Subject: Remote-controlled flatbed carrier for our rental depots

We rent equipment to landscapers and small builders. They still barrow slabs and soil through gardens that no truck can enter. We want a battery-driven, remote-controlled flatbed carrier on tracks, 300 a year.

It must carry 500 kg on a standard 1200 x 800 mm pallet without overhang, with goods stacked up to 600 mm high. The loading height may be 450 mm at most. It has to pass a 900 mm gate and, fully loaded on dry paving, turn on the spot in a 1.8 m passage. It should do at least 3 km/h on the level, and climb, stop and stand on a 25% ramp with the full load. Lawns limit the mean ground pressure to 50 kPa, and paving must not be marked. Leave 80 mm clear between the tracks. Our trailers allow 280 kg for the empty machine.

It belongs in our 48 V, 3 kW class and must charge overnight from our 48 V, 8 A chargers. We need four hours of mixed work: loaded out, empty back, some waiting.

Customers will drive it into kerbs, leave it in the rain and rinse it with a garden hose, from -10 to 35 °C. If the radio drops out or the battery dies, it must stop and hold. An emergency stop on the machine has to meet ISO 13850. We must be able to tow a dead one out. One fitter with hand tools should change the battery, or a track, within an hour.

We can pay 5,500 euros each, battery and remote control included.

# The design

### What the garden asks of the drive

I count 224 kg for the empty machine and reckon with 247, which leaves 23 for mud: 747 kg or 7.33 kN loaded. The sprocket's pitch radius is 94.5 mm. At each sprocket:

- Level, drag 10% of weight: 733 / 2 x 0.0945 = 35 N m.
- 25% ramp: 7,330 x 0.243 / 2 x 0.0945 = 84 N m to hold, 118 to climb.
- Turning on the spot: the rollers stand 104 and 312 mm from their middle, a mean arm of 208. At a friction of 0.75 the torque is 7,330 x 0.75 x 0.208 / 0.63 x 0.0945 = 172 N m, about 180 with track losses. At a friction of 1 it is about 237.

For kerbs I take 6 kN on one idler, most of the loaded weight.

### Fitting a pallet, a battery and two motors under 450 mm

| Choice | Taken | Also weighed | Why it loses |
|---|---|---|---|
| Load | Deck above the tracks | Bed between them | 900 - 2 x 155 leaves 590 mm for an 800 mm pallet |
| Motors | Lengthwise, right-angle gearboxes | Crosswise, in line | Two motors with brakes take 374 of the body's 458 mm; 42 mm a side remains for a reducer |
| Gearing | Helical-hypoid, 92% | Worm, about 70% | 4.8 x 30 x 0.7 = 101 N m; the ramp needs 118 |
| Battery | Lithium iron phosphate, 28 kg | Lead-acid, 52 kg | Costs less to buy, but lasts 2.8 hours at -10 °C; blocks big enough for four find no room |
| Battery access | Drawer at the front | Lift-off deck | The deck comes off first, then each 7 kg block is lifted over the walls |

The tracks reach 298 mm high and the deck's top is at 405. The floor is 160 mm above the ground. It drops to 106 under the gearboxes, whose undersides are at 112. The tow eye below it is at 100 mm; the ends of the electrics plate's four screws are the lowest points between the tracks, at 99.

### From motor to track

Nine teeth at 66 mm pitch advance 594 mm a turn. At 3,000 rpm and 30:1 that is 59.4 m/min, or 3.6 km/h. Each 1.5 kW motor gives 4.8 x 30 x 0.92 = 132 N m, rated as 130. The controller's limit allows 240 for turns. The gearbox is rated 200 continuously, so its short-time rating needs the supplier's confirmation.

The 90 mm key has 82 mm of straight flank, 3 mm high in the hub: 240 / 0.0125 / (3 x 82) = 78 MPa. A flange bearing carries the shaft outboard of the gearbox, with the sprocket 66 mm beyond its balls. Track pull and tension make 4.0 kN there, or 267 N m of bending, so the shaft is 42CrMo4 with ground fillets.

A 4 N m spring-applied brake on each motor holds 4 x 30 = 120 N m against the ramp's 84. It stops the carrier at an estimated 0.4 g. The front rollers lead the deck's middle by 294 mm, as far as their plates allow, so a load centred 300 mm above the deck would tip it at about 0.55 g, and no less in reverse. With a lead of 254 it would tip at about 0.5. A standard pallet's own 144 mm under 600 mm of goods lifts the centre to 444 and lowers the 0.55 to about 0.47. A stronger brake would be worse. The controller keeps 240 N m, which makes 0.69 g, for turns; straight ahead it drives with 130 at most, and brakes no harder than the brakes do. The firmware for this limit is still to be written.

### Tracks, rollers and kerbs

Two rubber tracks, 155 mm wide with 624 mm between the end rollers, press with 7,330 / (2 x 155 x 624) = 38 kPa. Four fixed rollers a side run on them. At 3.6 km/h I leave out springs and bogies, which would add pivots to wear and to pay for. A fifth, identical roller holds up the top run.

On a kerb's edge one roller may take 3.7 kN. Its 16 mm axle then sees 1.85 kN x 12.7 mm / 402 mm³ = 58 MPa.

The idler's fork slides in a tube, pushed by an M16 screw. It moves 45 mm back to free the track and 21 forward for wear. Fully forward, the idler is 179 mm ahead of the tube's mouth. 6 kN makes 1,070 N m, about 230 MPa in the 50 x 30 x 4 slider. S235 would be at yield, so the sliders, bridges and cheeks are S355.

### Body, deck and how the main pieces are made

The deck's rails rest on the body's flanged walls, and the deck overhangs them by 283 mm at the front. With the load spread evenly, 2.04 N/mm x 283² / 2 = 82 N m, or 45 MPa in the 30 x 30 x 2 tube alone.

Pallets slide on paint at about 0.3, and the brakes make 0.4 g. So four lashing eyes are welded inside the deck's side edges, 450 mm before and behind its middle. Two straps with 1 kN in each leg press the pallet down with 4 kN more: (4.9 + 4) x 0.3 = 2.7 kN of grip against 4.9 x 0.4 = 2.0.

At 300 a year, press tools and die-casting moulds would not pay. Sheet is laser-cut; patterns for sand casting are cheap enough for the wheels.

| Pieces | Material | Process | What it asks of the shape |
|---|---|---|---|
| Deck skin, floor, walls | S235, 3 mm | Laser, bend | Inside radius 3 |
| Drawer, electrics plate | S235, 2 mm | Laser, bend, drill | Clinch nuts, weld nuts or studs for threads |
| Header, panels, covers | S235, 2 and 3 mm | Laser | Flat |
| Beam and roller plates, lashing eyes | S235, 6 mm | Laser | Flat, welded |
| Deck frame, cross members | S235 tube | Saw | Square ends |
| Fork sliders, bridges, cheeks | S355 | Saw, laser | Land for welds |
| Drive plates | S355, 10 mm | Laser, mill | Pilot and holes in one set-up |
| Rollers, idlers | Cast iron | Sand-cast, turn | Stock on treads and bores |
| Sprockets | 42CrMo4 | Cast, turn, broach, harden | 2° draft |
| Drive shafts | 42CrMo4 | Turn, mill, grind | Centres in both ends |
| Axles | C45 | Turn | Bright 16 mm bar |
| Spacers, collars | 11SMnPb30 | Turn | Ground journals on spacers |
| Mats, cover gasket | EPDM | Die-cut | Flat sheet |

Bought: tracks, geared motors, bearings, batteries, controller, switchgear, vents, radio and tow bar. The tracks are moulded to order; no stock size matches.

### Power, cables and stopping

Four 12.8 V, 60 Ah lithium iron phosphate blocks in series feed a 100 A fuse, a red mushroom isolator, a contactor and the controller. Striking the mushroom opens the battery lead, and its auxiliary contact drops the contactor and both brakes. Lost radio opens the same coils. The charging socket works through a blocking diode, so its pins are dead, and a plugged-in charger disarms the drive.

Each block puts 768 Wh into 4.5 litres, which the supplier must confirm. Below 0 °C, or when the block is full, its management refuses charge, and with it the power that the motors feed back downhill. Fully loaded on the ramp that is up to 84 x 2 x 10.5 rad/s = 1.8 kW, so a braking resistor with its switch has to be sized and placed.

The isolator's power leads are clipped to the right wall; several thin leads run along the floor. No cable crosses a moving joint and there are no hoses.

### Building and servicing

1. Weld beams, cross members and body; weld deck, forks and drawer apart; coat.
2. Build each wheel on the bench with its bearings, spacer and collars.
3. Fit forks, idlers and top rollers, then geared motors, shafts, sprockets and the electrics plate.
4. Fit the bottom rollers, and lever on the tracks with the idlers back.
5. Fit the other electrics and the deck; slide in the battery, plug it in and close the rear cover.

To change the battery, a fitter takes off the rear cover, pulls the plug, removes two M6 screws in the hatch and two under the floor behind it, and slides the pack onto a trolley. The control board and motors still need the deck off.

### Check against the brief

| Target | Verdict |
|---|---|
| 500 kg, 1200 x 800 pallet | Size met: deck 1200 x 800; 500 kg calculated only as an even load, to be tested |
| 600 mm high goods | To be tested; 0.4 g braking, tips at about 0.55, or 0.47 with the pallet's height added; two straps on the lashing eyes must hold the pallet, which slides on paint at about 0.3 |
| Height 450, gate 900 | Met: 405 and 800 mm |
| Turn in 1.8 m, loaded | Circle 1.47 m; torque to be tested, as a friction of 1 leaves almost no margin: 237 of 240 N m |
| 3 km/h | Met: 3.6 |
| 25% ramp | Standing met: brakes 120 N m against 84; climbing to be tested: 118 of 130 at an assumed 10% drag, and above about 13% the firmware must allow more uphill; stopping downhill with tall goods to be tested; driving down in frost or with a full pack stays open until the braking resistor is worked out |
| 50 kPa | Met: 38, as a mean |
| Unmarked paving | To be tested; black rubber may scuff in turns, so the tracks are of grey non-marking rubber, which may wear faster |
| 80 mm clear | Met: 99 |
| 280 kg | To be weighed; I count 224 |
| 48 V, 3 kW | Met: four 12.8 V blocks, 2 x 1.5 kW |
| Overnight charge | To be tested: 60 Ah / 8 A = 7.5 h, plus the final phase, but the chargers must suit lithium, and start and finish through the blocking diode; the blocks take no charge below 0 °C, so the depot must be warmer |
| Four hours | To be tested: at -10 °C some 70% is left, 3,072 Wh x 0.7 x 0.9 / 430 W = 4.5; lead-acid blocks of this size would give 2,160 Wh x 0.8 / 430 W = 4.0 in the warm and 2.8 at -10 °C |
| Kerbs | To be tested |
| Rain, hose, -10 to 35 °C | To be tested; seals, drains, and IP55 vents, as IP54 ones take only splashes; the bay warms by an estimated 19 K in one charge, or more if these vents cool less; on a 35 °C day that makes 54 °C, which the blocks' supplier must confirm |
| Stop on lost radio or dead battery | To be tested; firmware is still to be written |
| ISO 13850 | Missed: the knob is sheltered, but 238 mm behind the deck's front edge; it takes latching stop buttons in the coils' supply at the deck's edge, and their places, their guards and a lead that unplugs when the deck comes off have to be worked out |
| Towing | Missed: there is an eye and a hand release on each brake, and a rigid bar for slopes goes with each carrier, but the levers are 374 mm inside and both must stay released; a latching handle at the rear that frees both and blocks the drive has to be worked out |
| Battery or track within an hour | To be timed |
| 5,500 euros | Not costed; laser-cut sheet and unsprung rollers serve it, but the lithium pack costs more than lead-acid |
| 300 a year | Met by the processes chosen |

The tracks run only 5.5 mm from the body's walls. That buys room for the motors, but mud and stones can pack there; scrapers or a wider gap must be worked out before release.

The model that follows lacks the stop buttons at the deck's edge, the tow handle and the braking resistor. Its release waits for these too, and for the firmware with its torque limit. The tow bar is not drawn.

design.py (build123d, millimetres) builds the pieces and their assembly, and ends with product, the parts list, where each made piece names the folder of its shop programs. Its other words: bodies: what moves as one, the first standing still; joins: how the copies of a body hold; joints: a tree, each at 0 in the pose drawn; stops: copies that meet at the end of a range; couples: gears, screws, belts and cables; followers: pushed along until they touch; rolls: how it runs on the floor; cables: drawn only; order: each copy with the way it comes from, and how far; show: about six seconds of the product at work; along: threaded on before the wire is fixed; beside: lies by the product; carries: the load of its use; yearly: how many are made in a year; spec: the ratings, loads, sizes and flows of such a product; drives: what moves each axis; tools: tool points with their payload. Part 1 of 3:

FILE: design.py
"""Radio-controlled tracked flatbed carrier: 500 kg on a plain deck, two rubber tracks, 48 V.

The idlers are at the front (-y), the sprockets at the rear; the carrier's own left is +x.
"""

import math

from build123d import *


SIDES = {"left": 1, "right": -1}
UP = (Align.CENTER, Align.CENTER, Align.MIN)
DOWN = (Align.CENTER, Align.CENTER, Align.MAX)

# Stock
SHEET, THIN, BEND_R = 3, 2, 3
PLATE, THICK_PLATE = 6, 8
CLINCH_NUTS = {4: (5.4, 7.9, 2), 6: (8.7, 11, 4)}  # hole, diameter, height
CLINCH_HOLE = CLINCH_NUTS[6][0]
WELD_NUTS = {6: (10, 5, 8), 10: (17, 8, 12.5), 16: (24, 13, 18.8)}  # DIN 929: across flats, height, pilot
CLEAR = {3: 3.4, 4: 4.5, 6: 6.6, 8: 9}  # ISO 273 medium

# Deck
DECK_L, DECK_W, DECK_TOP, DECK_EDGE = 1200, 800, 405, 33
CORNER_GAP = 0.8
RIB = (30, 30, 2, 4)  # width, height, wall, corner radius
RIB_Y = (-400, 0, 400)
RIB_END_GAP = 7
MOUNT_Y, MOUNT_Z = (-240, 300), 340
MOUNT_W, MOUNT_DROP, MOUNT_RISE, MOUNT_HOLE = 50, 20, 54, 12  # ISO 273 coarse, M10
DECK_SHIM = (12, 18, 1)  # DIN 988, picked from 0.1 to 2 to fill the gap between both weldments
DECK_SEAL, SEAL_GAP = (15, 9), 6  # sponge strip, squeezed by a third
LASH_Y, LASH_Z = (-450, 450), 352  # clear of the outriggers, and of the way to the deck's bolts
LASH_W, LASH_DROP, LASH_RISE, LASH_HOLE = 50, 20, 44, 22

# Body
BODY_HALF, BODY_FRONT, FLOOR_Z = 232, -317, 160
BODY_REAR, BELLY_Y, BELLY_DROP = 555, 330, 54  # the floor drops under the gearboxes
BODY_TOP = DECK_TOP - SHEET - RIB[1]
INNER_HALF, FLOOR_TOP = BODY_HALF - SHEET, FLOOR_Z + SHEET
MOUNT_X = BODY_HALF + DECK_SHIM[2]
WALL_FLANGE, ACCESS_D = 25, 40
RAIL_IN = MOUNT_X - RIB[0]
END_HALF, END_TOP = RAIL_IN - SEAL_GAP, DECK_TOP - SHEET - SEAL_GAP  # header and rear wall rise between the deck's rails
SHOULDER_HALF = BODY_HALF - WALL_FLANGE - 0.5
DRAIN_D, DRAIN_AT = 8, ((-40, 535), (40, 535))
HATCH_X, HATCH_W, HATCH_GAP = -32, 284, 1
HATCH_HEADROOM = 4  # under the deck's front rib and edge, which the hatch passes with the drawer
HATCH_TOP = BODY_TOP - HATCH_HEADROOM
WINDOW_W, WINDOW_LOW, WINDOW_HIGH, WINDOW_LAP = 248, 181, 335, 10
HATCH_SCREW_DX, HATCH_SCREW_Z, HATCH_SHEET_TOP, HATCH_SEAL = 115, 351, 360, (6, 3)  # the strip is squeezed to the sheet's thickness
PANEL_LOW = 152
DOORWAY_W, DOORWAY_TOP, JAMB_W, HEADER_LOW = 270, 364, 14, 347
DOORWAY_CORNER = (45, 25, 30)  # width, height, and the ledge that catches the blocks' lids before their terminals' bolts and boots reach the header
COVER_Z, COVER, COVER_OPENING, COVER_SCREWS = 242, (250, 250, 8), (200, 212, 6), (226, 170)
COVER_GASKET_T, COVER_GAP = 2, 1.7
VENT_CUT, VENT_FRAME, VENT_PITCH, VENT_DEPTH = 92, (106, 6), 108, 12
TOW_EYE_Y, TOW_EYE_R, TOW_EYE_HOLE, TOW_EYE_L = 576, 22, 22, 80
CROSS = (50, 50, 3, 6)
CROSS_Y = (-100, 266)

# Track
TRACK_X, TRACK_W, TRACK_PITCH, TRACK_LINKS = 315, 155, 66, 38  # moulded to order; the nearest stock size is 148 x 60
TRACK_IN, TRACK_EDGE, TRACK_OUT, TRACK_LUG = 10, 2, 6, 19  # faces, measured from the steel cords
ROLLER_PATH_W = 90
LUG_TOP_W, LUG_BASE_W, LUG_SWEEP, LUG_KNEES = 13, 38, 14, (26, 50)
LUG_TOP_SPAN, LUG_BASE_SPAN = (13, 67), (8, 77)
SIPE_W, SIPE_DEPTH, SIPE_PITCH, SIPES = 2, 1, 9, 5
POCKET_W, POCKET_L, POCKET_PAD = 24, 36, 2
HORN_X, HORN_H, HORN_BASE, HORN_TOP = 19, 20, (12, 26), (7, 12)
TRACK_PHASE = -20  # from the top of the sprocket to the first pocket

# Side beams
BEAM_REAR, BEAM_IN, BEAM_GAP, BEAM_LOW = 410, 215, 84, 67
BEAM_NOTCH_Y, BEAM_WINDOW = 310, 50
SPANNER_WINDOW = (64, -116, -18)  # width, from, to: room for the jaws of a 24 mm spanner
BEAM_UNDER = FLOOR_Z - PLATE
NOTCH_MOUTH, NOTCH_W, NOTCH_FLARE, NOTCH_H = 40, 14, 8, 24
GUSSET_W, GUSSET_ROOT, GUSSET_TIP, GUSSET_OFFSET = 20, 60, 48, 140
POST_BASE, POST_R = 66, 21

# Rollers and idlers
ROLLER_D, ROLLER_W, ROLLER_TREAD, ROLLER_DISH = 110, 80, 11, 4
ROLLER_FIRST, ROLLER_PITCH, ROLLER_COUNT, TOP_ROLLER_Y = -294, 208, 4, 18
ROLLER_Y = [ROLLER_FIRST + k * ROLLER_PITCH for k in range(ROLLER_COUNT)]
ROLLER_Z = TRACK_LUG + TRACK_IN + ROLLER_D / 2
IDLER_D, IDLER_Z, IDLER_RIM_W, IDLER_RIM, IDLER_WEB, IDLER_HUB_W = 150, 191, 22, 10, 9, 46
HUB_D, RIM = 62, 6
BEARING = (20, 47, 14)  # 6204
BEARING_SEAT, INNER_RING_D = 46.98, 28.6  # seat N7
CLIP_T, CLIP_GROOVE_D, CLIP_GROOVE_W, CLIP_BORE = 1.75, 49.5, 1.85, 41  # DIN 472 47 x 1.75
SLEEVE_D, SLEEVE_BORE, SLEEVE_LEAD, JOURNAL_D, SLEEVE_SHORT = 26, 16.2, 0.8, 19.99, 0.5
COLLAR_BORE, COLLAR_D, COLLAR_L, COLLAR_LEAD = 19.94, 28, 4, 0.8  # pressed on the spacer's ends
WHEEL_PLAY = 0.3  # between a wheel's collars and its plates, until the axle's nuts draw the plates in
AXLE_D, AXLE_HOLE, AXLE_THREAD, AXLE_END, AXLE_RELIEF = 16, 16.3, 12, 24, (9.4, 3.5)
AXLE_WASHER = (13, 35, 5)  # DIN 6340 M12, hardened; its nut is tightened to 35 N m

# Tensioners
TUBE, TUBE_FRONT, TUBE_REAR = (60, 40, 4, 8), -330, -125
SLIDER = (50, 30, 4, 6)  # hot-finished
WEAR_STRIP, WEAR_STRIP_PITCH, PLUG_WELD_D = (16, 150, 1.5), 22, 8  # under the slider and on its inner side, dressed to 0.5 of play
CAP_LAND, CAP_VENT_D, CAP_VENT_AT = 3.5, 6, (11.5, 0)
TUBE_X, TUBE_Z = TRACK_X - WEAR_STRIP[2] / 2, FLOOR_Z + TUBE[1] / 2
SLIDER_Z = TUBE_Z + WEAR_STRIP[2] / 2
FORK_GAP, FORK_REACH, FORK_R = 50, 80, 22
CHEEK_FOOT, WELD_LAND = 46, 6  # each cheek is welded all round: 6 kN from a kerb make 80 MPa in the throat
SLACKEN = 45  # travel back from the working place, to fit a track; the rest of the screw takes up wear
SCREW_D, SCREW_L, SCREW_PITCH, LOCKNUT_H = 16, 100, 2, 14.8  # the screw is set to 5 N m, which tensions the track to about 750 N

# Sprockets and their drives
SPROCKET_Y, SPROCKET_Z, TEETH = 467, 184, 9
SPROCKET_R = TEETH * TRACK_PITCH / math.tau
TOOTH_TIP_R, TOOTH_ROOT_W, TOOTH_TIP_W, TOOTH_T, DRAFT = 98, 28, 14, 18, 2
SPROCKET_HOLE_D, SPROCKET_HOLE_PCD, SPROCKET_HOLES = 38, 108, 5
SPROCKET_HUB_D, SPROCKET_HUB = 56, (-16, 16)
HEX_FLATS, HEX_CORNERS, HEX_PLAY, HEX_LEAD = 30, 34, 0.05, 2  # the sprocket's seat; 60 MPa on its flats at the peak torque
END_WASHER, WASHER, LOCK_WASHER = (10.5, 42, 8), (10.5, 20, 2), (10.7, 16.6, 2.5)  # the latter two: ISO 7089 and DIN 25201, M10
KEY_W, KEY_H, KEY_SEAT, KEY_ROOF = 8, 7, 4, 3.3  # DIN 6885 8 x 7
GEARBOX_KEY_L = 90  # 78 MPa on its flank at the peak torque
SHAFT_PLAY, SHAFT_COLLAR_D, SHAFT_SHORT, SHAFT_TAP, SHAFT_CENTRE_D = 0.02, 38, 2, 24, 11.5
SHAFT_FILLET = 1  # ground with each seat at its shoulder; the lead-in of the gearbox's bore clears it
COLLAR_GAP = 2  # the gearbox alone locates the shaft; the flange bearing's set screw is tightened last
DRIVE_PLATE_W, DRIVE_PLATE_H, DRIVE_PLATE_BORE, PILOT_DEPTH = 150, 144, 52, 3.5
DRIVE_PLATE_T, DRIVE_PAD, DRIVE_PAD_R, DRIVE_PAD_PLAY = 10, 115, 12, 1  # the pad locates in the wall's window
UCF_SQUARE, UCF_BOLTS, UCF_FLANGE, UCF_HEIGHT = 108, 83, 13, 31  # UCF206
UCF_BORE, UCF_RING_D, UCF_RING, UCF_SET_SCREW = 30, 44, (2, 40), 35
FLANGE_WASHER = (10.5, 25, 4)  # DIN 7349 M10; the bolts end 2 short of the gearbox's face
RATIO, HELICAL_RATIO, INPUT_OFFSET = 30, 4, 63  # size 63 gearbox, a hypoid and a helical stage
HELICAL_CENTRES, HYPOID_OFFSET, CROWN_R, PINION_R = 64, 9, 30, 8
# At the sprocket, N m: 4.8 x 30 x 92% rated, and what the controller's limit of 66 A gives, in turns only. With 500 kg on the deck it takes
# 35 on the level, 132 up 30%, and in a pivot 180 on paving and 237 at a friction of 1. The brake's 4 x 30 holds the 99 of that slope,
# and stops the carrier at 0.4 g, under the 0.55 g at which a load centred 300 above the deck would pitch it over.
RATED_TORQUE, PEAK_TORQUE = 130, 240
GEARBOX_HALF, GEARBOX_TOP, GEARBOX_FACE, GEARBOX_HUB, GEARBOX_INPUT = 72, 102, 53, 56, 110
GEARBOX_BORE, GEARBOX_PCD, GEARBOX_TAP, SPIGOT_D = 25, 95, 14, 80
PILOT_D, SINK_D, SUNK_HEAD_D = SPIGOT_D + 0.04, 18.4, 17.92
OUTPUT_BEARING, OUTPUT_BEARING_AT = (45, 75, 16), 26  # 6009
OUTPUT_SEAL, INPUT_BEARING, INPUT_BEARING_AT = (45, 65, 8), (30, 55, 13), (48, 82)  # lip seal, 6006
LAYSHAFT_BEARING = (15, 32, 9)  # 6002
MOTOR_SQUARE, MOTOR_L, MOTOR_PCD, MOTOR_FLANGE, MOTOR_SPIGOT_D = 110, 150, 130, 12, 95  # frame 110
MOTOR_SHAFT_D, MOTOR_SHAFT_L, MOTOR_KEY = 19, 40, (6, 6, 28)
STATOR_D, STATOR_BORE, STATOR_SPAN, BRAKE_D, BRAKE_L = 100, 58, (36, 111), 87, 37
MOTOR_OUTLETS, OUTLET_H = {"power": (125, 20), "hall": (97, 12)}, 14  # sockets: from the flange, diameter
BRAKE_OUTLET, BRAKE_LEVER = (10, 12), (26, 85)  # from the motor's tail; the outlet's diameter, the lever's reach
DRIVE_PLATE_X = INNER_HALF - THICK_PLATE
UCF_X = DRIVE_PLATE_X + DRIVE_PLATE_T
GEARBOX_X, MOTOR_Z = DRIVE_PLATE_X - GEARBOX_FACE, SPROCKET_Z + INPUT_OFFSET
MOTOR_Y = SPROCKET_Y - GEARBOX_INPUT
LAYSHAFT_AT = (math.sqrt(HELICAL_CENTRES ** 2 - (INPUT_OFFSET - HYPOID_OFFSET) ** 2), INPUT_OFFSET - HYPOID_OFFSET)

# Batteries, in a drawer whose front is the hatch
BATTERY, POST_D, POST_H, POST_DY = (120, 225, 165), 18, 10, 85
BATTERY_GAP, PAD, PAD_AT = 14, (80, 18, 25), (65, 270)  # cases vary by 2, which sponge pads between them take up
MAT_T, MAT = 3, (BATTERY[0] - 8, BATTERY[1] - 8, 5)  # width, length, corner radius
BAY_Y = BODY_FRONT + BATTERY[1] + BATTERY_GAP / 2
BATTERY_X = [HATCH_X + s * (BATTERY[0] + BATTERY_GAP) / 2 for s in (1, -1)]
BATTERY_Y = [BAY_Y + s * (BATTERY[1] + BATTERY_GAP) / 2 for s in (1, -1)]
DRAWER_HALF, DRAWER_REAR = BATTERY[0] + BATTERY_GAP / 2 + THIN, BODY_FRONT + 2 * BATTERY[1] + BATTERY_GAP + THIN
DRAWER_SIDE, DRAWER_BACK, DRAWER_WINDOW = 30, 130, (70, 165, 10)  # the back screens the blocks from the motors' heat
DRAWER_SCREW_Y, DRAWER_PLAY, DRAWER_FLOOR = (-292, -262), 1, FLOOR_TOP + THIN
GUIDE, GUIDE_L = (20, 3), 430
HOOK_BODY, HOOK_NOSE, HOOK_UNDER, HOOK_SLOT = (16, 24), 15, 15.5, (9, 12)  # the stop's nose holds the drawer's back down
BATTERY_TOP = DRAWER_FLOOR + MAT_T + BATTERY[2]
CLAMP, TIE_ROD_L = (170, 30), 185  # the clamp nuts are tightened to 1.5 N m
MAIN_FUSE, MAIN_FUSE_SCREWS, MAIN_FUSE_STUDS, FUSE_STUD = (32, 80, 24), 96, 60, (6, 15)
MAIN_FUSE_AT = (BATTERY_X[1] + MAIN_FUSE_STUDS / 2, 255)  # on the drawer's back, under the pack's plus post

# Fittings on the front
ISOLATOR_AT, ISOLATOR_HOLE, ISOLATOR_SCREWS, ISOLATOR_TRAVEL = (-204, 209), 22.5, 66, 8
ISOLATOR, KNOB_D, KNOB_OUT = (44, 80, 60), 40, 26
STOP_CONTACT = (40, 12, 28)  # the isolator's auxiliary switch, which opens before its main contact
GAUGE_AT, GAUGE_D, GAUGE_BEZEL_D, GAUGE_DEPTH = (170, 293), 85, 96, 40
SOCKET_AT, SOCKET_BODY, SOCKET_SCREWS = (180, 198), (27, 19, 24), 40

# Electrics inside
CONTROLLER_AT, CONTROLLER, CONTROLLER_SCREWS = (0, 256), (200, 140, 50), (184, 116)
CONTROLLER_PORTS = {  # x, y, diameter
    "right power": (-68, -50, 22), "signal": (40, -50, 14), "left power": (68, -50, 22), "right hall": (-70, 50, 14),
    "minus": (2, 50, 14), "plus": (22, 50, 14), "key": (42, 50, 8), "return": (54, 50, 8), "left hall": (70, 50, 14),
}
EAR, STUD_D, STUD_H, PLUG, PLUG_H = 4, 14, 14, (16, 8), 8
ISOLATOR_STUDS = 36
TRAY_Y, TRAY_W, TRAY_L, TRAY_H, TRAY_FOOT, TRAY_SCREWS = 458, 164, 132, 60, 24, (190, 104)  # the switchgear's plate, behind the rear cover
BELLY_TOP = FLOOR_TOP - BELLY_DROP
TRAY_TOP = BELLY_TOP + TRAY_H
CONTACTOR_AT, CONTACTOR, CONTACTOR_SCREWS, CONTACTOR_STUDS, COIL_PLUG_Z = (22, 440), (44, 50, 80), 68, 28, 62
FUSE_BOX_AT, FUSE_BOX, FUSE_BOX_SCREWS, FUSE_BOX_STUDS = (62, 486), (30, 44, 26), 58, (16, 24)
CONNECTOR_AT, CONNECTOR, CONNECTOR_NOSE, CONNECTOR_POLES, CONNECTOR_SCREWS = (-28, 458), (46, 44, 21), 19, 22, 20  # where both halves meet
CONVERTER_AT, CONVERTER, CONVERTER_SCREWS, CONVERTER_PLUGS = (160, -170), (58, 64, 30), 72, 52
DIODE_AT, DIODE, DIODE_SCREWS, DIODE_STUDS = (165, -228), (40, 26, 18), 54, 24
BOX_AT, BOX, BOX_WALL, BOX_LID, BOX_SCREWS, LID_SCREWS = (158, 20), (110, 160, 66), 3, 8, (88, 178), (94, 144)
GLAND_D, GLAND_OUT, SHEATH_D = 12, 22, 5
BOX_ENTRIES = {  # x, rear (1) or front (-1), height, the cable's diameter
    "stop": (-30, 1, 34, SHEATH_D), "right brake": (-10, 1, 34, SHEATH_D), "left brake": (10, 1, 34, SHEATH_D), "contactor": (30, 1, 34, SHEATH_D),
    "controller": (-20, 1, 54, SHEATH_D), "aerial": (20, 1, 54, 3), "supply": (-20, -1, 34, SHEATH_D), "interlock": (20, -1, 34, 3),
}
RECEIVER_Y, RECEIVER = -63, (38, 24, 14)  # places in the box
BOARD_Y, BOARD_Z, BOARD, BOARD_R, BOARD_SCREWS = 10, 10, (80, 110, 1.6), 3, (70, 100)
BOARD_PLUGS = {  # on the board: x, y
    "stop": (-30, 38), "right brake": (-10, 38), "left brake": (10, 38), "contactor": (30, 38),
    "controller": (-33, -10), "supply": (-20, -46), "receiver": (2, -46), "interlock": (20, -46),
}
POWER_D, CLIP_OUT, UPPER_RUN, LOWER_RUN = 8, 8, 323, 310  # 16 mm2 cables, clipped to the right wall
CLIP_AT = ((-150, UPPER_RUN), (-70, LOWER_RUN), (60, UPPER_RUN), (130, LOWER_RUN), (410, LOWER_RUN), (480, UPPER_RUN))
AERIAL_AT, AERIAL_THREAD, AERIAL_OUT, AERIAL_L = (175, 340), 10, 24, 90  # upright on the rear wall, guarded by the deck's edge

# Transmitter
HANDSET_AT, HANDSET_TURN = (-640, -660), 25
HANDSET_W, HANDSET_SHOULDER, HANDSET_CROWN, HANDSET_H, HANDSET_T = 180, 165, 60, 184, 48
GIMBAL_AT, GIMBAL_D = (56, 116), 60
SCREEN_Y, SCREEN, KEYS_X, KEYS_PITCH = 38, (70, 38), 47, 14
DIAL_AT, FACEPLATE_Y, FACEPLATE = (12, 166), 137, (40, 36)
SHOULDER_AT, SHOULDER_ANGLE, SHOULDER, CORNER_TOGGLE_X = (60, 160), 17, (44, 14), 72
SPINE, SCREEN_PANEL, HANDSET_RELIEF, HANDSET_ARCH, STRAP_EYE_Y = (46, 74, 178), (118, 54), 2, (130, 5), 110


# ---------------------------------------------------------------- the track's path

def track_wheels(idler_y):
    """Centre and cord radius of each wheel that turns the track, in the order it runs."""
    roller_r = ROLLER_D / 2 + TRACK_IN
    return [(Vector(SPROCKET_Y, SPROCKET_Z), SPROCKET_R), (Vector(idler_y, IDLER_Z), IDLER_D / 2 + TRACK_IN),
            (Vector(ROLLER_Y[0], ROLLER_Z), roller_r), (Vector(ROLLER_Y[-1], ROLLER_Z), roller_r)]


def track_runs(idler_y):
    """For each wheel: the outward angle of the straight that leaves it, its length, and the wrap on the next wheel."""
    wheels = track_wheels(idler_y)
    pairs = list(zip(wheels, wheels[1:] + wheels[:1]))
    angles = [math.atan2((b - a).Y, (b - a).X) - math.acos((ra - rb) / (b - a).length) for (a, ra), (b, rb) in pairs]
    return [(angle, math.sqrt((b - a).length ** 2 - (ra - rb) ** 2), (angles[(k + 1) % 4] - angle) % math.tau, (a, ra), (b, rb))
            for k, (angle, ((a, ra), (b, rb))) in enumerate(zip(angles, pairs))]


def taut_idler():
    """Where the idler stands when the track is taut."""
    y = -SPROCKET_Y
    for _ in range(12):
        y += (sum(run + wrap * b[1] for _, run, wrap, _, b in track_runs(y)) - TRACK_LINKS * TRACK_PITCH) / 2
    return y


def polar(radius, angle):
    return Vector(radius * math.cos(angle), radius * math.sin(angle))


def track_line(out=0):
    """The closed line of the cords, or one that lies further out."""
    with BuildLine() as line:
        for angle, _, wrap, (a, ra), (b, rb) in RUNS:
            Line(a + polar(ra + out, angle), b + polar(rb + out, angle))
            ThreePointArc(*[b + polar(rb + out, angle + wrap * part) for part in (0, 0.5, 1)])
    return line.wire()


def track_station(distance):
    """A frame on the cords: x across the track, y along it, z outward."""
    distance %= TRACK_LINKS * TRACK_PITCH
    for angle, run, wrap, (a, ra), (b, rb) in RUNS:
        if distance <= run:
            return Plane(a + polar(ra, angle) + polar(distance, angle + math.pi / 2), (0, 0, -1), polar(1, angle))
        if distance <= run + wrap * rb + 1e-6:
            angle += (distance - run) / rb
            return Plane(b + polar(rb, angle), (0, 0, -1), polar(1, angle))
        distance -= run + wrap * rb


IDLER_Y = taut_idler()
RUNS = track_runs(IDLER_Y)
TOP_ANGLE = RUNS[0][0]
TOP_ROLLER_Z = SPROCKET_Z + (SPROCKET_R - TRACK_IN - ROLLER_D / 2 - (TOP_ROLLER_Y - SPROCKET_Y) * math.cos(TOP_ANGLE)) / math.sin(TOP_ANGLE)
SPROCKET_ANGLE = TOP_ANGLE + TRACK_PHASE / SPROCKET_R

# Lengths that follow from the above
RAIL_L = DECK_L - 2 * RIB_END_GAP
CROSS_RIB_L = 2 * RAIL_IN
OUTRIGGER_L = DECK_W / 2 - RIB_END_GAP - MOUNT_X
CROSS_L = 2 * (TRACK_X - BEAM_GAP / 2 - PLATE)
TUBE_L = TUBE_REAR - TUBE_FRONT
CAP_Y = TUBE_REAR - SLACKEN
TIGHTEN = SCREW_L - SLACKEN - PLATE - WELD_NUTS[SCREW_D][1] - LOCKNUT_H
SLIDER_L = round(CAP_Y - PLATE - IDLER_Y - FORK_REACH - THICK_PLATE)
BRIDGE_Y = CAP_Y - PLATE - SLIDER_L
SHAFT_X = GEARBOX_X - GEARBOX_HUB + SHAFT_SHORT
SHAFT_STEPS = [  # diameter, and where it ends
    (GEARBOX_BORE - SHAFT_PLAY, GEARBOX_X + GEARBOX_HUB - SHAFT_X),
    (UCF_BORE - SHAFT_PLAY, UCF_X + UCF_RING[1] + COLLAR_GAP - SHAFT_X),
    (SHAFT_COLLAR_D, TRACK_X + SPROCKET_HUB[0] - SHAFT_X),
    (HEX_CORNERS, TRACK_X + SPROCKET_HUB[1] - SHAFT_SHORT - SHAFT_X),
]
SHAFT_L = SHAFT_STEPS[-1][1]
KEY_AT = GEARBOX_X - SHAFT_X


def bearing_at(gap):
    """From a wheel's middle to the inner face of each bearing, between plates that far apart."""
    return (gap - WHEEL_PLAY) / 2 - COLLAR_L - BEARING[2]


def spacer_end(gap):
    return (gap - WHEEL_PLAY) / 2 - SLEEVE_SHORT


def axle_shoulder(gap):
    return gap / 2 + PLATE - 1


def pattern(at, across=0, along=0):
    """Two or four places about a centre."""
    return sorted({(at[0] + i * across / 2, at[1] + j * along / 2) for i in (-1, 1) for j in (-1, 1)})


CLAMP_HOLES = [(HATCH_X, y) for y in BATTERY_Y]
DRAWER_HOLES = [(HATCH_X, y) for y in DRAWER_SCREW_Y]
FUSE_HOLES = pattern(MAIN_FUSE_AT, MAIN_FUSE_SCREWS)
CONTROLLER_HOLES = pattern(CONTROLLER_AT, *CONTROLLER_SCREWS)
BAY_HOLES = [*pattern(BOX_AT, *BOX_SCREWS), *pattern(CONVERTER_AT, CONVERTER_SCREWS), *pattern(DIODE_AT, DIODE_SCREWS)]
TRAY_HOLES = pattern((0, TRAY_Y), *TRAY_SCREWS)
CONTACTOR_HOLES = pattern(CONTACTOR_AT, along=CONTACTOR_SCREWS)
FUSE_BOX_HOLES = pattern(FUSE_BOX_AT, along=FUSE_BOX_SCREWS)
CONNECTOR_HOLES = pattern((CONNECTOR_AT[0], CONNECTOR_AT[1] + (CONNECTOR[1] + 6) / 2), along=CONNECTOR_SCREWS)
SWITCHGEAR_HOLES = FUSE_BOX_HOLES + CONNECTOR_HOLES
HATCH_HOLES = pattern((HATCH_X, HATCH_SCREW_Z), 2 * HATCH_SCREW_DX)
COVER_HOLES = pattern((0, COVER_Z), *COVER_SCREWS)
VENT_AT = pattern((0, COVER_Z), along=VENT_PITCH)
BOARD_HOLES = pattern((0, BOARD_Y), *BOARD_SCREWS)
LID_HOLES = pattern((0, 0), *LID_SCREWS)
GEARBOX_TAPS = [tuple(polar(GEARBOX_PCD / 2, k * math.pi / 2))[:2] for k in range(4)]
MOTOR_HOLES = [tuple(polar(MOTOR_PCD / 2, (k + 0.5) * math.pi / 2))[:2] for k in range(4)]
UCF_HOLES = pattern((0, 0), UCF_BOLTS, UCF_BOLTS)
FLOOR_LINE = [(BODY_FRONT, FLOOR_Z + SHEET / 2), (BELLY_Y, FLOOR_Z + SHEET / 2),
              (BELLY_Y + BELLY_DROP, FLOOR_Z - BELLY_DROP + SHEET / 2),
              (BODY_REAR - SHEET / 2, FLOOR_Z - BELLY_DROP + SHEET / 2), (BODY_REAR - SHEET / 2, END_TOP)]
TRAY_LINE = [(s * (TRAY_W / 2 + foot), z) for s in (-1, 1)
             for foot, z in [(TRAY_FOOT, THIN / 2), (0, THIN / 2), (0, TRAY_H - THIN / 2)][::-s]]


# ---------------------------------------------------------------- sketches and forms that several pieces share

def folded(line, thickness=SHEET):
    """The section of a sheet whose middle follows the line, with the bend radius at each corner."""
    points = [Vector(p) for p in line]
    normals = [(b - a).normalized().rotate(Axis.Z, 90) for a, b in zip(points, points[1:])]
    mitres = [(a + b) / (1 + a.dot(b)) * thickness / 2 for a, b in zip(normals[:1] + normals, normals + normals[-1:])]
    with BuildSketch() as section:
        Polygon(*[p - m for p, m in zip(points, mitres)], *[p + m for p, m in zip(points, mitres)][::-1], align=None)
        for p, m, a, b in zip(points[1:], mitres[1:], normals, normals[1:]):
            inside = m * math.copysign(1, a.cross(b).Z)
            for corner, radius in ((p + inside, BEND_R), (p - inside, BEND_R + thickness)):
                fillet(section.vertices().sort_by_distance(corner)[0], radius)
    return section.sketch


def box_tube(section, length):
    width, height, wall, radius = section
    with BuildPart() as tube:
        with BuildSketch():
            RectangleRounded(width, height, radius)
            RectangleRounded(width - 2 * wall, height - 2 * wall, radius - wall, mode=Mode.SUBTRACT)
        extrude(amount=length)
    return tube.part


def ring(bore, outside, length, edge=0.0):
    with BuildPart() as part:
        Cylinder(outside / 2, length, align=UP)
        Hole(bore / 2)
        if edge:
            chamfer(part.edges().filter_by(GeomType.CIRCLE), edge)
    return part.part


def turned(profile):
    """The half section of a round piece, from (radius, height) corners."""
    with BuildSketch(Plane.XZ) as section:
        Polygon(*profile, align=None)
    return section.sketch


def both_ends(half):
    """A profile that is the same above and below its middle."""
    return half + [(r, -z) for r, z in reversed(half)]


def both_sides(half, middle=0):
    """An outline that is the same right and left of its middle."""
    return [(middle + x, z) for x, z in half] + [(middle - x, z) for x, z in reversed(half)]


# ---------------------------------------------------------------- deck

def make_deck_skin():
    fold = BEND_R + SHEET
    with BuildPart() as skin:
        for plane, span, width in ((Plane.XZ, DECK_W, DECK_L), (Plane.YZ, DECK_L, DECK_W)):
            half = (span - SHEET) / 2
            with BuildSketch(plane):
                add(folded([(-half, -DECK_EDGE), (-half, -SHEET / 2), (half, -SHEET / 2), (half, -DECK_EDGE)]))
            extrude(amount=width / 2 - fold, both=True)
        # The end flanges lap the side flanges; the corners are welded shut and dressed round, but drawn as folded
        with Locations((0, 0, -fold)):
            with GridLocations(0, DECK_L - SHEET, 1, 2):
                Box(DECK_W, SHEET, DECK_EDGE - fold, align=DOWN)
            with GridLocations(DECK_W - SHEET, 0, 2, 1):
                Box(SHEET, DECK_L - 2 * (SHEET + CORNER_GAP), DECK_EDGE - fold, align=DOWN)
    return skin.part


def make_deck_rail():
    return box_tube(RIB, RAIL_L)


def make_deck_rib():
    return box_tube(RIB, CROSS_RIB_L)


def make_outrigger():
    return box_tube(RIB, OUTRIGGER_L)


def make_deck_mount():
    with BuildPart() as mount:
        with BuildSketch() as outline:
            with Locations((0, -MOUNT_DROP)):
                Rectangle(MOUNT_W, MOUNT_DROP + MOUNT_RISE, align=(Align.CENTER, Align.MIN))
            fillet(outline.vertices().group_by(Axis.Y)[0], 12)
            Circle(MOUNT_HOLE / 2, mode=Mode.SUBTRACT)
        extrude(amount=PLATE)
    return mount.part


def make_lashing_eye():
    """Welded inside the deck's side edge; a strap's hook goes in under the edge."""
    with BuildPart() as eye:
        with BuildSketch() as outline:
            with Locations((0, -LASH_DROP)):
                Rectangle(LASH_W, LASH_DROP + LASH_RISE, align=(Align.CENTER, Align.MIN))
            fillet(outline.vertices().group_by(Axis.Y)[0], 12)
            Circle(LASH_HOLE / 2, mode=Mode.SUBTRACT)
        extrude(amount=PLATE)
    return eye.part


def make_deck_seal():
    """Under the skin and down both rails, over the edge of the header or the rear wall."""
    (width, thickness), top = DECK_SEAL, DECK_TOP - SHEET
    with BuildPart() as seal:
        with BuildSketch():
            Polygon(*both_sides([(RAIL_IN - thickness, top - thickness), (RAIL_IN - thickness, BODY_TOP), (RAIL_IN, BODY_TOP), (RAIL_IN, top)]), align=None)
        extrude(amount=width)
    return seal.part


# ---------------------------------------------------------------- body

END_OUTLINE = [(SHOULDER_HALF, BODY_TOP), (END_HALF, BODY_TOP), (END_HALF, END_TOP - 4), (END_HALF - 4, END_TOP)]


def rear_cut_outs():
    """What the rear wall lacks: its corners under the walls' flanges and the deck's rails, the service opening, the aerial's hole."""
    flange = BODY_TOP - SHEET
    with BuildSketch() as cut_outs:
        Polygon((INNER_HALF, END_TOP), *END_OUTLINE[::-1], (SHOULDER_HALF, flange), (INNER_HALF - BEND_R, flange), (INNER_HALF, flange - BEND_R), align=None)
        mirror(about=Plane.YZ)
        with Locations((0, COVER_Z)):
            RectangleRounded(*COVER_OPENING)
        with Locations(AERIAL_AT):
            Circle(AERIAL_THREAD / 2 + 0.25)
    return cut_outs.sketch


def make_floor():
    with BuildPart() as floor:
        with BuildSketch(Plane.YZ):
            add(folded(FLOOR_LINE))
        extrude(amount=INNER_HALF, both=True)
        for holes, diameter in ((CONTROLLER_HOLES + TRAY_HOLES, CLINCH_HOLE), (BAY_HOLES, CLINCH_NUTS[4][0]), (DRAWER_HOLES, CLEAR[6]), (DRAIN_AT, DRAIN_D)):
            with Locations(*holes):
                Hole(diameter / 2)
        with BuildSketch(Plane.XZ.offset(-BODY_REAR)):
            add(rear_cut_outs())
            with Locations(*COVER_HOLES):
                Circle(CLINCH_HOLE / 2)
        extrude(amount=SHEET, mode=Mode.SUBTRACT)
    return floor.part


def wall_outline(top):
    belly = FLOOR_Z - BELLY_DROP
    with BuildSketch() as outline:
        Polygon((BODY_FRONT, FLOOR_Z), (BELLY_Y - 2, FLOOR_Z), (BELLY_Y + BELLY_DROP - 2, belly), (BODY_REAR, belly),
                (BODY_REAR, top), (BODY_FRONT, top), align=None)
        with Locations((SPROCKET_Y, SPROCKET_Z)):  # the flange bearing seats on the drive plate
            RectangleRounded(DRIVE_PAD + DRIVE_PAD_PLAY, DRIVE_PAD + DRIVE_PAD_PLAY, DRIVE_PAD_R, mode=Mode.SUBTRACT)
        with Locations((TOP_ROLLER_Y, TOP_ROLLER_Z)):  # a socket reaches the top roller's inner nut
            Circle(ACCESS_D / 2, mode=Mode.SUBTRACT)
        with Locations(*[(y, MOUNT_Z) for y in MOUNT_Y]):
            Circle(WELD_NUTS[10][2] / 2 + 0.1, mode=Mode.SUBTRACT)
    return outline.sketch


def side_wall():
    with BuildPart() as wall:
        extrude(wall_outline(BODY_TOP - BEND_R - SHEET), SHEET)
        with BuildSketch(Plane.YZ.offset(BODY_FRONT)):
            top = BODY_TOP - SHEET / 2
            add(folded([(top - 10, SHEET / 2), (top, SHEET / 2), (top, SHEET - WALL_FLANGE)]))
        extrude(amount=BODY_REAR - BODY_FRONT)
    return wall.part


def make_left_wall():
    return side_wall()


def make_right_wall():
    with BuildPart() as wall:
        add(side_wall())
        mirror(about=Plane.XY, mode=Mode.REPLACE)
    return wall.part


def make_switch_panel():
    with BuildPart() as panel:
        with BuildSketch():
            with Locations((-BODY_HALF, PANEL_LOW)):
                Rectangle(BODY_HALF + HATCH_X - HATCH_W / 2 - HATCH_GAP, BODY_TOP - PANEL_LOW, align=Align.MIN)
        extrude(amount=SHEET)
        with Locations(ISOLATOR_AT):
            Hole(ISOLATOR_HOLE / 2)
        with Locations(*pattern(ISOLATOR_AT, along=ISOLATOR_SCREWS)):
            Hole(CLEAR[4] / 2)
    return panel.part


def make_meter_panel():
    with BuildPart() as panel:
        with BuildSketch():
            with Locations((BODY_HALF, PANEL_LOW)):
                Rectangle(BODY_HALF - HATCH_X - HATCH_W / 2 - HATCH_GAP, BODY_TOP - PANEL_LOW, align=(Align.MAX, Align.MIN))
            with Locations(SOCKET_AT):
                RectangleRounded(SOCKET_BODY[0] + 0.6, SOCKET_BODY[1] + 0.6, 3, mode=Mode.SUBTRACT)
        extrude(amount=SHEET)
        with Locations(GAUGE_AT):
            Hole(GAUGE_D / 2 + 0.25)
        with Locations(*pattern(SOCKET_AT, SOCKET_SCREWS)):
            Hole(3 / 2)  # M3
    return panel.part


def make_header():
    """The hatch's door frame, welded behind both panels."""
    half, (corner_w, corner_h, ledge) = DOORWAY_W / 2, DOORWAY_CORNER
    with BuildPart() as header:
        with BuildSketch():
            Polygon(*both_sides([(SHOULDER_HALF, HEADER_LOW), *END_OUTLINE]), align=None)
            with Locations((HATCH_X, FLOOR_TOP)):
                Rectangle(DOORWAY_W + 2 * JAMB_W, HEADER_LOW - FLOOR_TOP, align=(Align.CENTER, Align.MIN))
            Polygon(*both_sides([(half, FLOOR_TOP), (half, DOORWAY_TOP - corner_h), (half - ledge, DOORWAY_TOP - corner_h),
                                 (half - corner_w, DOORWAY_TOP)], HATCH_X), align=None, mode=Mode.SUBTRACT)
        extrude(amount=SHEET)
        with Locations(*HATCH_HOLES):
            Hole(CLINCH_HOLE / 2)
    return header.part


def make_hatch_frame():
    with BuildPart() as frame:
        with BuildSketch():
            with Locations((HATCH_X, FLOOR_Z)):
                RectangleRounded(HATCH_W, HATCH_TOP - FLOOR_Z, 2, align=(Align.CENTER, Align.MIN))
            with Locations((HATCH_X, WINDOW_LOW)):
                RectangleRounded(WINDOW_W, WINDOW_HIGH - WINDOW_LOW, 2, align=(Align.CENTER, Align.MIN), mode=Mode.SUBTRACT)
        extrude(amount=SHEET)
        with Locations(*HATCH_HOLES):
            Hole(CLEAR[6] / 2)
    return frame.part


def make_hatch_sheet():
    with BuildPart() as sheet:
        with BuildSketch():
            with Locations((HATCH_X, FLOOR_TOP)):
                RectangleRounded(WINDOW_W + 2 * WINDOW_LAP, HATCH_SHEET_TOP - FLOOR_TOP, 2, align=(Align.CENTER, Align.MIN))
        extrude(amount=THIN)
        with Locations(*HATCH_HOLES):
            Hole(CLEAR[6] / 2)
    return sheet.part


def make_hatch_seal():
    """On the frame's back, round the doorway; along the bottom it is trimmed to the floor's edge, which it meets."""
    width, thickness = HATCH_SEAL
    with BuildPart() as seal:
        with BuildSketch():
            with Locations((HATCH_X, FLOOR_Z)):
                Rectangle(DOORWAY_W + 2 * width, HATCH_TOP - FLOOR_Z, align=(Align.CENTER, Align.MIN))
            with Locations((HATCH_X, FLOOR_TOP)):
                Rectangle(DOORWAY_W, HATCH_TOP - width - FLOOR_TOP, align=(Align.CENTER, Align.MIN), mode=Mode.SUBTRACT)
        extrude(amount=thickness)
    return seal.part


def cover_plate(thickness, *windows):
    """The rear cover's outline with its screw holes, and windows given by place and size."""
    with BuildPart() as plate:
        with BuildSketch():
            with Locations((0, COVER_Z)):
                RectangleRounded(*COVER)
            for place, size in windows:
                with Locations(place):
                    RectangleRounded(*size, mode=Mode.SUBTRACT)
        extrude(amount=thickness)
        with Locations(*COVER_HOLES):
            Hole(CLEAR[6] / 2)
    return plate.part


def make_rear_cover():
    return cover_plate(THIN, *[(place, (VENT_CUT, VENT_CUT, 1)) for place in VENT_AT])


def make_cover_gasket():
    return cover_plate(COVER_GASKET_T, ((0, COVER_Z), COVER_OPENING))


def make_tow_eye():
    with BuildPart() as eye:
        with BuildSketch():
            Rectangle(2 * TOW_EYE_R, TOW_EYE_L, align=(Align.CENTER, Align.MAX))
            Circle(TOW_EYE_R)
        extrude(amount=PLATE)
        Hole(TOW_EYE_HOLE / 2)
    return eye.part


def make_cross_member():
    return box_tube(CROSS, CROSS_L)


def drive_plate_blank():
    with BuildSketch() as blank:
        RectangleRounded(DRIVE_PLATE_W, DRIVE_PLATE_H, 10)
        Circle(DRIVE_PLATE_BORE / 2, mode=Mode.SUBTRACT)
    return blank.sketch


def make_drive_plate():
    with BuildPart() as plate:
        extrude(drive_plate_blank(), DRIVE_PLATE_T)
        with BuildSketch(Plane.XY.offset(THICK_PLATE)):  # a thinner rim, for the weld to the wall
            Rectangle(DRIVE_PLATE_W, DRIVE_PLATE_H)
            RectangleRounded(DRIVE_PAD, DRIVE_PAD, DRIVE_PAD_R, mode=Mode.SUBTRACT)
        extrude(amount=DRIVE_PLATE_T - THICK_PLATE, mode=Mode.SUBTRACT)
        Cylinder(PILOT_D / 2, PILOT_DEPTH, align=UP, mode=Mode.SUBTRACT)  # gearbox spigot, 80 H8
        Cone(PILOT_D / 2 + 0.5, PILOT_D / 2, 0.5, align=UP, mode=Mode.SUBTRACT)
        with Locations(*UCF_HOLES):
            Hole(10 / 2)  # M10
        with Locations(*[(x, y, DRIVE_PLATE_T) for x, y in GEARBOX_TAPS]):
            CounterSinkHole(CLEAR[8] / 2, SINK_D / 2, counter_sink_angle=90)  # ISO 10642 M8, just under the face
    return plate.part


# ---------------------------------------------------------------- side beams and tensioners

def make_beam_plate():
    inner, wall, outer = BEAM_IN - TRACK_X, BODY_HALF - TRACK_X, TRACK_W / 2
    with BuildPart() as plate:
        with BuildSketch() as outline:
            Polygon((inner, BODY_FRONT), (outer, BODY_FRONT), (outer, BEAM_REAR), (wall, BEAM_REAR),
                    (wall, BELLY_Y - 5), (inner, BELLY_Y - 5), align=None)
            fillet(outline.vertices().group_by(Axis.X)[-1], 5)
            with Locations((0, BEAM_REAR)):  # room for the sprocket
                RectangleRounded(BEAM_GAP, 2 * (BEAM_REAR - BEAM_NOTCH_Y), 8, mode=Mode.SUBTRACT)
            with Locations((0, TOP_ROLLER_Y)):  # the top roller dips into the plate
                RectangleRounded(BEAM_GAP, BEAM_WINDOW, 3, mode=Mode.SUBTRACT)
            width, start, end = SPANNER_WINDOW
            with Locations((0, (start + end) / 2)):  # under the tension screw
                RectangleRounded(width, end - start, 3, mode=Mode.SUBTRACT)
            with Locations((0, (BODY_FRONT + TUBE_REAR) / 2)):  # drains the lap under the tension tube
                SlotOverall(TUBE_REAR - BODY_FRONT - 30, TUBE[0] - 3 * TUBE[3], rotation=90, mode=Mode.SUBTRACT)
            with Locations(*[(CROSS_L / 2 - TRACK_X, y) for y in CROSS_Y]):
                Rectangle(TRACK_W, CROSS[0] + 1, align=(Align.MAX, Align.CENTER), mode=Mode.SUBTRACT)
        extrude(amount=PLATE)
    return plate.part


def make_roller_plate():
    with BuildPart() as plate:
        with BuildSketch() as outline:
            with Locations((BODY_FRONT, BEAM_LOW)):
                Rectangle(BEAM_REAR - BODY_FRONT, BEAM_UNDER - BEAM_LOW, align=Align.MIN)
            fillet(outline.vertices().group_by(Axis.Y)[0].sort_by(Axis.X)[-1], 30)  # clears the track's rise to the sprocket
            fillet(outline.vertices().group_by(Axis.Y)[0].sort_by(Axis.X)[0], 4)
            with Locations(*[(y + ROLLER_PITCH / 2, BEAM_LOW) for y in ROLLER_Y[:-1]]):
                Polygon((-NOTCH_MOUTH / 2, 0), (NOTCH_MOUTH / 2, 0), (NOTCH_W / 2, NOTCH_FLARE), (-NOTCH_W / 2, NOTCH_FLARE),
                        align=None, mode=Mode.SUBTRACT)
                SlotOverall(2 * NOTCH_H, NOTCH_W, rotation=90, mode=Mode.SUBTRACT)
        extrude(amount=PLATE)
        with Locations(*[(y, ROLLER_Z) for y in ROLLER_Y]):
            Hole(AXLE_HOLE / 2)
    return plate.part


def make_gusset():
    with BuildPart() as gusset:
        with BuildSketch():
            Polygon((0, 0), (0, -GUSSET_ROOT), (GUSSET_W, -GUSSET_TIP), (GUSSET_W, 0), align=None)
        extrude(amount=PLATE)
    return gusset.part


def eye_plate(foot, radius):
    """A plate that tapers from a straight foot, given by its two ends, to a round eye on the axle."""
    with BuildPart() as plate:
        with BuildSketch():
            with BuildLine():
                ends = [Vector(p) for p in foot]
                touches = [polar(radius, math.atan2(p.Y, p.X) + s * math.acos(radius / p.length)) for p, s in zip(ends, (-1, 1))]
                Polyline(touches[0], *ends, touches[1])
                ThreePointArc(touches[1], (ends[0] + ends[1]).normalized() * -radius, touches[0])
            make_face()
        extrude(amount=PLATE)
        Hole(AXLE_HOLE / 2)
    return plate.part


def make_roller_post():
    return eye_plate([(s * POST_BASE / 2, FLOOR_Z - TOP_ROLLER_Z) for s in (-1, 1)], POST_R)


def make_fork_cheek():
    return eye_plate([(BRIDGE_Y - THICK_PLATE - IDLER_Y, SLIDER_Z - IDLER_Z + s * CHEEK_FOOT / 2) for s in (-1, 1)], FORK_R)


def make_tension_tube():
    return box_tube(TUBE, TUBE_L)


def make_tube_end():
    with BuildPart() as end:
        with BuildSketch():
            RectangleRounded(TUBE[0] - 3, TUBE[1] - 3, TUBE[3] - 1.5)
        extrude(amount=PLATE)
        Hole(WELD_NUTS[SCREW_D][2] / 2 + 0.1)
    return end.part


def make_slider():
    return box_tube(SLIDER, SLIDER_L)


def make_wear_strip():
    """Plug-welded to the slider, clear of the tube's inner seam; it runs bare, in grease."""
    width, length, thickness = WEAR_STRIP
    with BuildPart() as strip:
        with BuildSketch():
            RectangleRounded(width, length, 2)
        extrude(amount=thickness)
        with GridLocations(0, (length - 30) / 2, 1, 3):
            Hole(PLUG_WELD_D / 2)
    return strip.part


def make_slider_cap():
    """It leaves a land on the slider's end, so that the weld stays inside the slider's outline."""
    width, height, _, radius = SLIDER
    with BuildPart() as cap:
        with BuildSketch():
            RectangleRounded(width - 2 * CAP_LAND, height - 2 * CAP_LAND, radius - CAP_LAND)
        extrude(amount=PLATE)
        with Locations(CAP_VENT_AT):
            Hole(CAP_VENT_D / 2)
    return cap.part


def make_fork_bridge():
    with BuildPart() as bridge:
        with BuildSketch():
            RectangleRounded(FORK_GAP + 2 * (PLATE + WELD_LAND), CHEEK_FOOT + 2 * WELD_LAND, 4)
        extrude(amount=THICK_PLATE)
    return bridge.part


# ---------------------------------------------------------------- wheels

def hub_bore(gap, width):
    """The bearing seat with its lead-ins and both circlip grooves."""
    seat, face = BEARING_SEAT / 2, bearing_at(gap)
    return turned(both_ends([(seat, face - CLIP_GROOVE_W), (CLIP_GROOVE_D / 2, face - CLIP_GROOVE_W), (CLIP_GROOVE_D / 2, face),
                             (seat, face), (seat, width / 2 - 1), (seat + 1, width / 2), (0, width / 2)]))


def roller_section(stock=0):
    """The spool's half section, with stock on the faces that are turned."""
    tread, face, hub = ROLLER_D / 2, ROLLER_W / 2, HUB_D / 2
    rim = [(tread + stock, face - ROLLER_TREAD + 0.3), (tread + stock, face + stock / 2), (tread - RIM, face + stock)] if stock else [(tread, face - 1), (tread - 1, face)]
    boss = [(hub, face + stock)] if stock else []
    with BuildSketch(Plane.XZ) as section:
        Polygon(*both_ends([(hub, face - ROLLER_TREAD - 3), (tread, face - ROLLER_TREAD), *rim, (tread - RIM, face), (tread - RIM - 3, face - ROLLER_DISH),
                            (hub + 3, face - ROLLER_DISH), (hub, face), *boss, (0, face + stock)]), align=None)
        fillet(section.vertices().filter_by(lambda v: abs(v.X - hub) < 0.1 and abs(v.Y) < face - 1), 4)
        fillet(section.vertices().filter_by(lambda v: abs(abs(v.Y) - face + ROLLER_DISH) < 0.1), 3)
    return section.sketch


def make_roller():
    with BuildPart() as roller:
        revolve(roller_section(), Axis.Z)
        revolve(hub_bore(BEAM_GAP, ROLLER_W), Axis.Z, mode=Mode.SUBTRACT)
    return roller.part


def idler_section(stock=0):
    """The disc's half section, with stock on the faces that are turned."""
    tread, rim, web, hub, face = IDLER_D / 2, IDLER_RIM_W / 2, IDLER_WEB / 2, HUB_D / 2, IDLER_HUB_W / 2
    lean = math.tan(math.radians(DRAFT))
    crown = [(tread + stock + rim * lean, 0), (tread + stock, rim)] if stock else [(tread, rim - 2), (tread - 2, rim)]
    half = [*crown, (tread - IDLER_RIM, rim), (tread - IDLER_RIM - 2, web), (hub + (face - web) * lean, web),
            (hub - stock * lean, face + stock), (0, face + stock)]
    with BuildSketch(Plane.XZ) as section:
        Polygon(*dict.fromkeys(both_ends(half)), align=None)
        fillet(section.vertices().filter_by(lambda v: abs(abs(v.Y) - web) < 0.1), 4)
    return section.sketch


def make_idler():
    with BuildPart() as idler:
        revolve(idler_section(), Axis.Z)
        revolve(hub_bore(FORK_GAP, IDLER_HUB_W), Axis.Z, mode=Mode.SUBTRACT)
    return idler.part


def axle(gap):
    """A cone behind each thread leads it through the plates and the spacer."""
    shoulder, (neck, relief) = axle_shoulder(gap), AXLE_RELIEF
    seat, thread, end = AXLE_D / 2, AXLE_THREAD / 2, shoulder + AXLE_END
    with BuildPart() as part:
        revolve(turned(both_ends([(seat, shoulder - (seat - thread)), (thread, shoulder), (neck / 2, shoulder), (neck / 2, shoulder + relief),
                                  (thread, shoulder + relief), (thread, end - 1.5), (thread - 1.5, end), (0, end)])), Axis.Z)
    return part.part


def make_roller_axle():
    return axle(BEAM_GAP)


def make_idler_axle():
    return axle(FORK_GAP)

def spacer(gap):
    """It runs through both bearings and carries the collars, so that a wheel goes between its plates as one piece."""
    bore, journal, shoulder, end = SLEEVE_BORE / 2, JOURNAL_D / 2, bearing_at(gap), spacer_end(gap)
    with BuildPart() as sleeve:
        revolve(turned(both_ends([(SLEEVE_D / 2, shoulder), (journal, shoulder), (journal, end - 0.5), (journal - 0.5, end),
                                  (bore + SLEEVE_LEAD, end), (bore, end - SLEEVE_LEAD)])), Axis.Z)
    return sleeve.part


def make_roller_spacer():
    return spacer(BEAM_GAP)


def make_idler_spacer():
    return spacer(FORK_GAP)


def make_collar():
    with BuildPart() as collar:
        add(ring(COLLAR_BORE, COLLAR_D, COLLAR_L))
        chamfer(collar.edges().filter_by(GeomType.CIRCLE).sort_by(SortBy.RADIUS)[:2], 0.3)
        chamfer(collar.edges().filter_by(GeomType.CIRCLE).sort_by(SortBy.RADIUS)[-2:], COLLAR_LEAD)
    return collar.part


def sprocket_blank(stock=0):
    """The toothed disc and its hub, drafted both ways from the middle."""
    root = SPROCKET_R - TRACK_IN
    foot, tip = math.asin(TOOTH_ROOT_W / 2 / root), math.asin(TOOTH_TIP_W / 2 / TOOTH_TIP_R)
    step = math.tau / TEETH
    with BuildPart() as blank:
        with BuildSketch():
            with BuildLine():
                for k in range(TEETH):
                    Polyline(*[polar(r, k * step + a) for r, a in ((root, -foot), (TOOTH_TIP_R, -tip), (TOOTH_TIP_R, tip), (root, foot))])
                    ThreePointArc(*[polar(root, k * step + a) for a in (foot, step / 2, step - foot)])
            make_face()
        extrude(amount=TOOTH_T / 2, taper=DRAFT)
        with PolarLocations(SPROCKET_HOLE_PCD / 2, SPROCKET_HOLES, start_angle=180 / SPROCKET_HOLES):
            Cone(SPROCKET_HOLE_D / 2, SPROCKET_HOLE_D / 2 + 0.5, TOOTH_T / 2, align=UP, mode=Mode.SUBTRACT)
        mirror(about=Plane.XY)
        hub, lean = SPROCKET_HUB_D / 2, math.tan(math.radians(DRAFT))
        web, face = TOOTH_T / 2, SPROCKET_HUB[1] + stock
        with BuildSketch(Plane.XZ) as boss:
            Polygon(*both_ends([(hub + 5, web), (hub, web), (hub - (face - web) * lean, face), (0, face)]), align=None)
            fillet(boss.vertices().filter_by(lambda v: abs(v.X - hub) < 0.01), 3)
        revolve(axis=Axis.Z)
    return blank.part


def make_sprocket():
    with BuildPart() as sprocket:
        add(sprocket_blank())
        bore, (low, high) = (HEX_FLATS + HEX_PLAY) / 2, SPROCKET_HUB
        revolve(turned(both_ends([(bore - 0.5, high - 1.5), (bore + 1, high), (0, high)])), Axis.Z, mode=Mode.SUBTRACT)
        with BuildSketch():
            RegularPolygon(bore, 6, major_radius=False)
        extrude(amount=high - low, both=True, mode=Mode.SUBTRACT)
    return sprocket.part


def make_drive_shaft():
    (small, a), (seat, b), (collar, c), (corners, end) = [(d / 2, z) for d, z in SHAFT_STEPS]
    with BuildPart() as shaft:
        with BuildSketch(Plane.XZ) as section:
            Polygon((0, 0), (small - 1, 0), (small, 1), (small, a), (seat - 0.5, a), (seat, a + 0.5), (seat, b), (collar, b),
                    (collar, c), (corners, c), (corners, end - HEX_LEAD), (corners - HEX_LEAD - 0.5, end), (0, end), align=None)
            fillet([section.vertices().sort_by_distance(root)[0] for root in ((small, a), (seat, b))], SHAFT_FILLET)
        revolve(axis=Axis.Z)
        with BuildSketch(Plane.XY.offset(c)):
            Circle(collar + 1)
            RegularPolygon(HEX_FLATS / 2, 6, major_radius=False, mode=Mode.SUBTRACT)
        extrude(amount=end - c, mode=Mode.SUBTRACT)
        with BuildSketch(Plane.YZ.offset(GEARBOX_BORE / 2 - KEY_SEAT)):
            with Locations((0, KEY_AT)):
                SlotOverall(GEARBOX_KEY_L, KEY_W, rotation=90)
        extrude(amount=KEY_H, mode=Mode.SUBTRACT)
        with Locations(Plane.XY.offset(end), Plane.YX):
            CounterSinkHole(10 / 2, SHAFT_CENTRE_D / 2, SHAFT_TAP, 60)  # M10, in the centre that the shaft is ground on
    return shaft.part


def make_end_washer():
    return ring(*END_WASHER, 0.3)


# ---------------------------------------------------------------- battery bay and electrics plate

def drawer_floor_holes():
    """A window under each block, and the weld nuts' pilot holes."""
    with BuildSketch() as holes:
        with Locations(*[(x - HATCH_X, y) for x in BATTERY_X for y in BATTERY_Y]):
            RectangleRounded(*DRAWER_WINDOW)
        with Locations(*[(x - HATCH_X, y) for x, y in CLAMP_HOLES + DRAWER_HOLES]):
            Circle(WELD_NUTS[6][2] / 2 + 0.1)
    return holes.sketch


def hook_slot():
    with BuildSketch() as slot:
        with Locations((0, HOOK_UNDER - 0.5)):
            RectangleRounded(*HOOK_SLOT, 1, align=(Align.CENTER, Align.MIN))
    return slot.sketch


def make_battery_drawer():
    fold, side, back, floor = BEND_R + THIN, DRAWER_HALF - THIN / 2, DRAWER_REAR - THIN / 2, THIN / 2
    with BuildPart() as drawer:
        with BuildSketch(Plane.XZ.offset(-BODY_FRONT)):
            add(folded([(-side, DRAWER_SIDE), (-side, floor), (side, floor), (side, DRAWER_SIDE)], THIN))
        extrude(amount=BODY_FRONT - DRAWER_REAR + fold + THIN)
        with BuildSketch(Plane.YZ):
            add(folded([(BAY_Y, floor), (back, floor), (back, DRAWER_BACK)], THIN))
        extrude(amount=DRAWER_HALF - fold, both=True)
        extrude(drawer_floor_holes(), THIN, mode=Mode.SUBTRACT)
        with BuildSketch(Plane.XZ.offset(-DRAWER_REAR)):
            add(hook_slot())
            with Locations(*[(x - HATCH_X, z - FLOOR_TOP) for x, z in FUSE_HOLES]):
                Circle(FUSE_STUD[0] / 2)
        extrude(amount=THIN, mode=Mode.SUBTRACT)
    return drawer.part


def make_battery_guide():
    with BuildPart() as bar:
        Box(GUIDE[1], GUIDE_L, GUIDE[0], align=UP)
    return bar.part


def make_battery_stop():
    length, height = HOOK_BODY
    with BuildPart() as stop:
        with BuildSketch():
            Polygon((0, 0), (length, 0), (length, height - 6), (length - 6, height), (4 - HOOK_NOSE, height), (-HOOK_NOSE, height - 2),
                    (-HOOK_NOSE, HOOK_UNDER + 3), (6 - HOOK_NOSE, HOOK_UNDER), (0, HOOK_UNDER), align=None)
        extrude(amount=PLATE)
    return stop.part


def make_battery_mat():
    with BuildPart() as mat:
        with BuildSketch():
            RectangleRounded(*MAT)
        extrude(amount=MAT_T)
    return mat.part


def make_battery_pad():
    with BuildPart() as pad:
        Box(*PAD, align=UP)
    return pad.part


def make_clamp_bar():
    with BuildPart() as bar:
        with BuildSketch():
            RectangleRounded(*CLAMP, 6)
        extrude(amount=PLATE)
        Hole(CLEAR[6] / 2)
    return bar.part


def make_electrics_plate():
    with BuildPart() as plate:
        with BuildSketch(Plane.XZ):
            add(folded(TRAY_LINE, THIN))
        extrude(amount=TRAY_L / 2, both=True)
        for holes, diameter in ((TRAY_HOLES, CLEAR[6]), (CONTACTOR_HOLES, CLINCH_HOLE), (SWITCHGEAR_HOLES, CLINCH_NUTS[4][0])):
            with Locations(*[(x, y - TRAY_Y) for x, y in holes]):
                Hole(diameter / 2)
    return plate.part


def make_control_board():
    with BuildPart() as board:
        with BuildSketch():
            RectangleRounded(*BOARD[:2], BOARD_R)
        extrude(amount=BOARD[2])
        with Locations(*pattern((0, 0), *BOARD_SCREWS)):
            Hole(3.2 / 2)
    return board.part
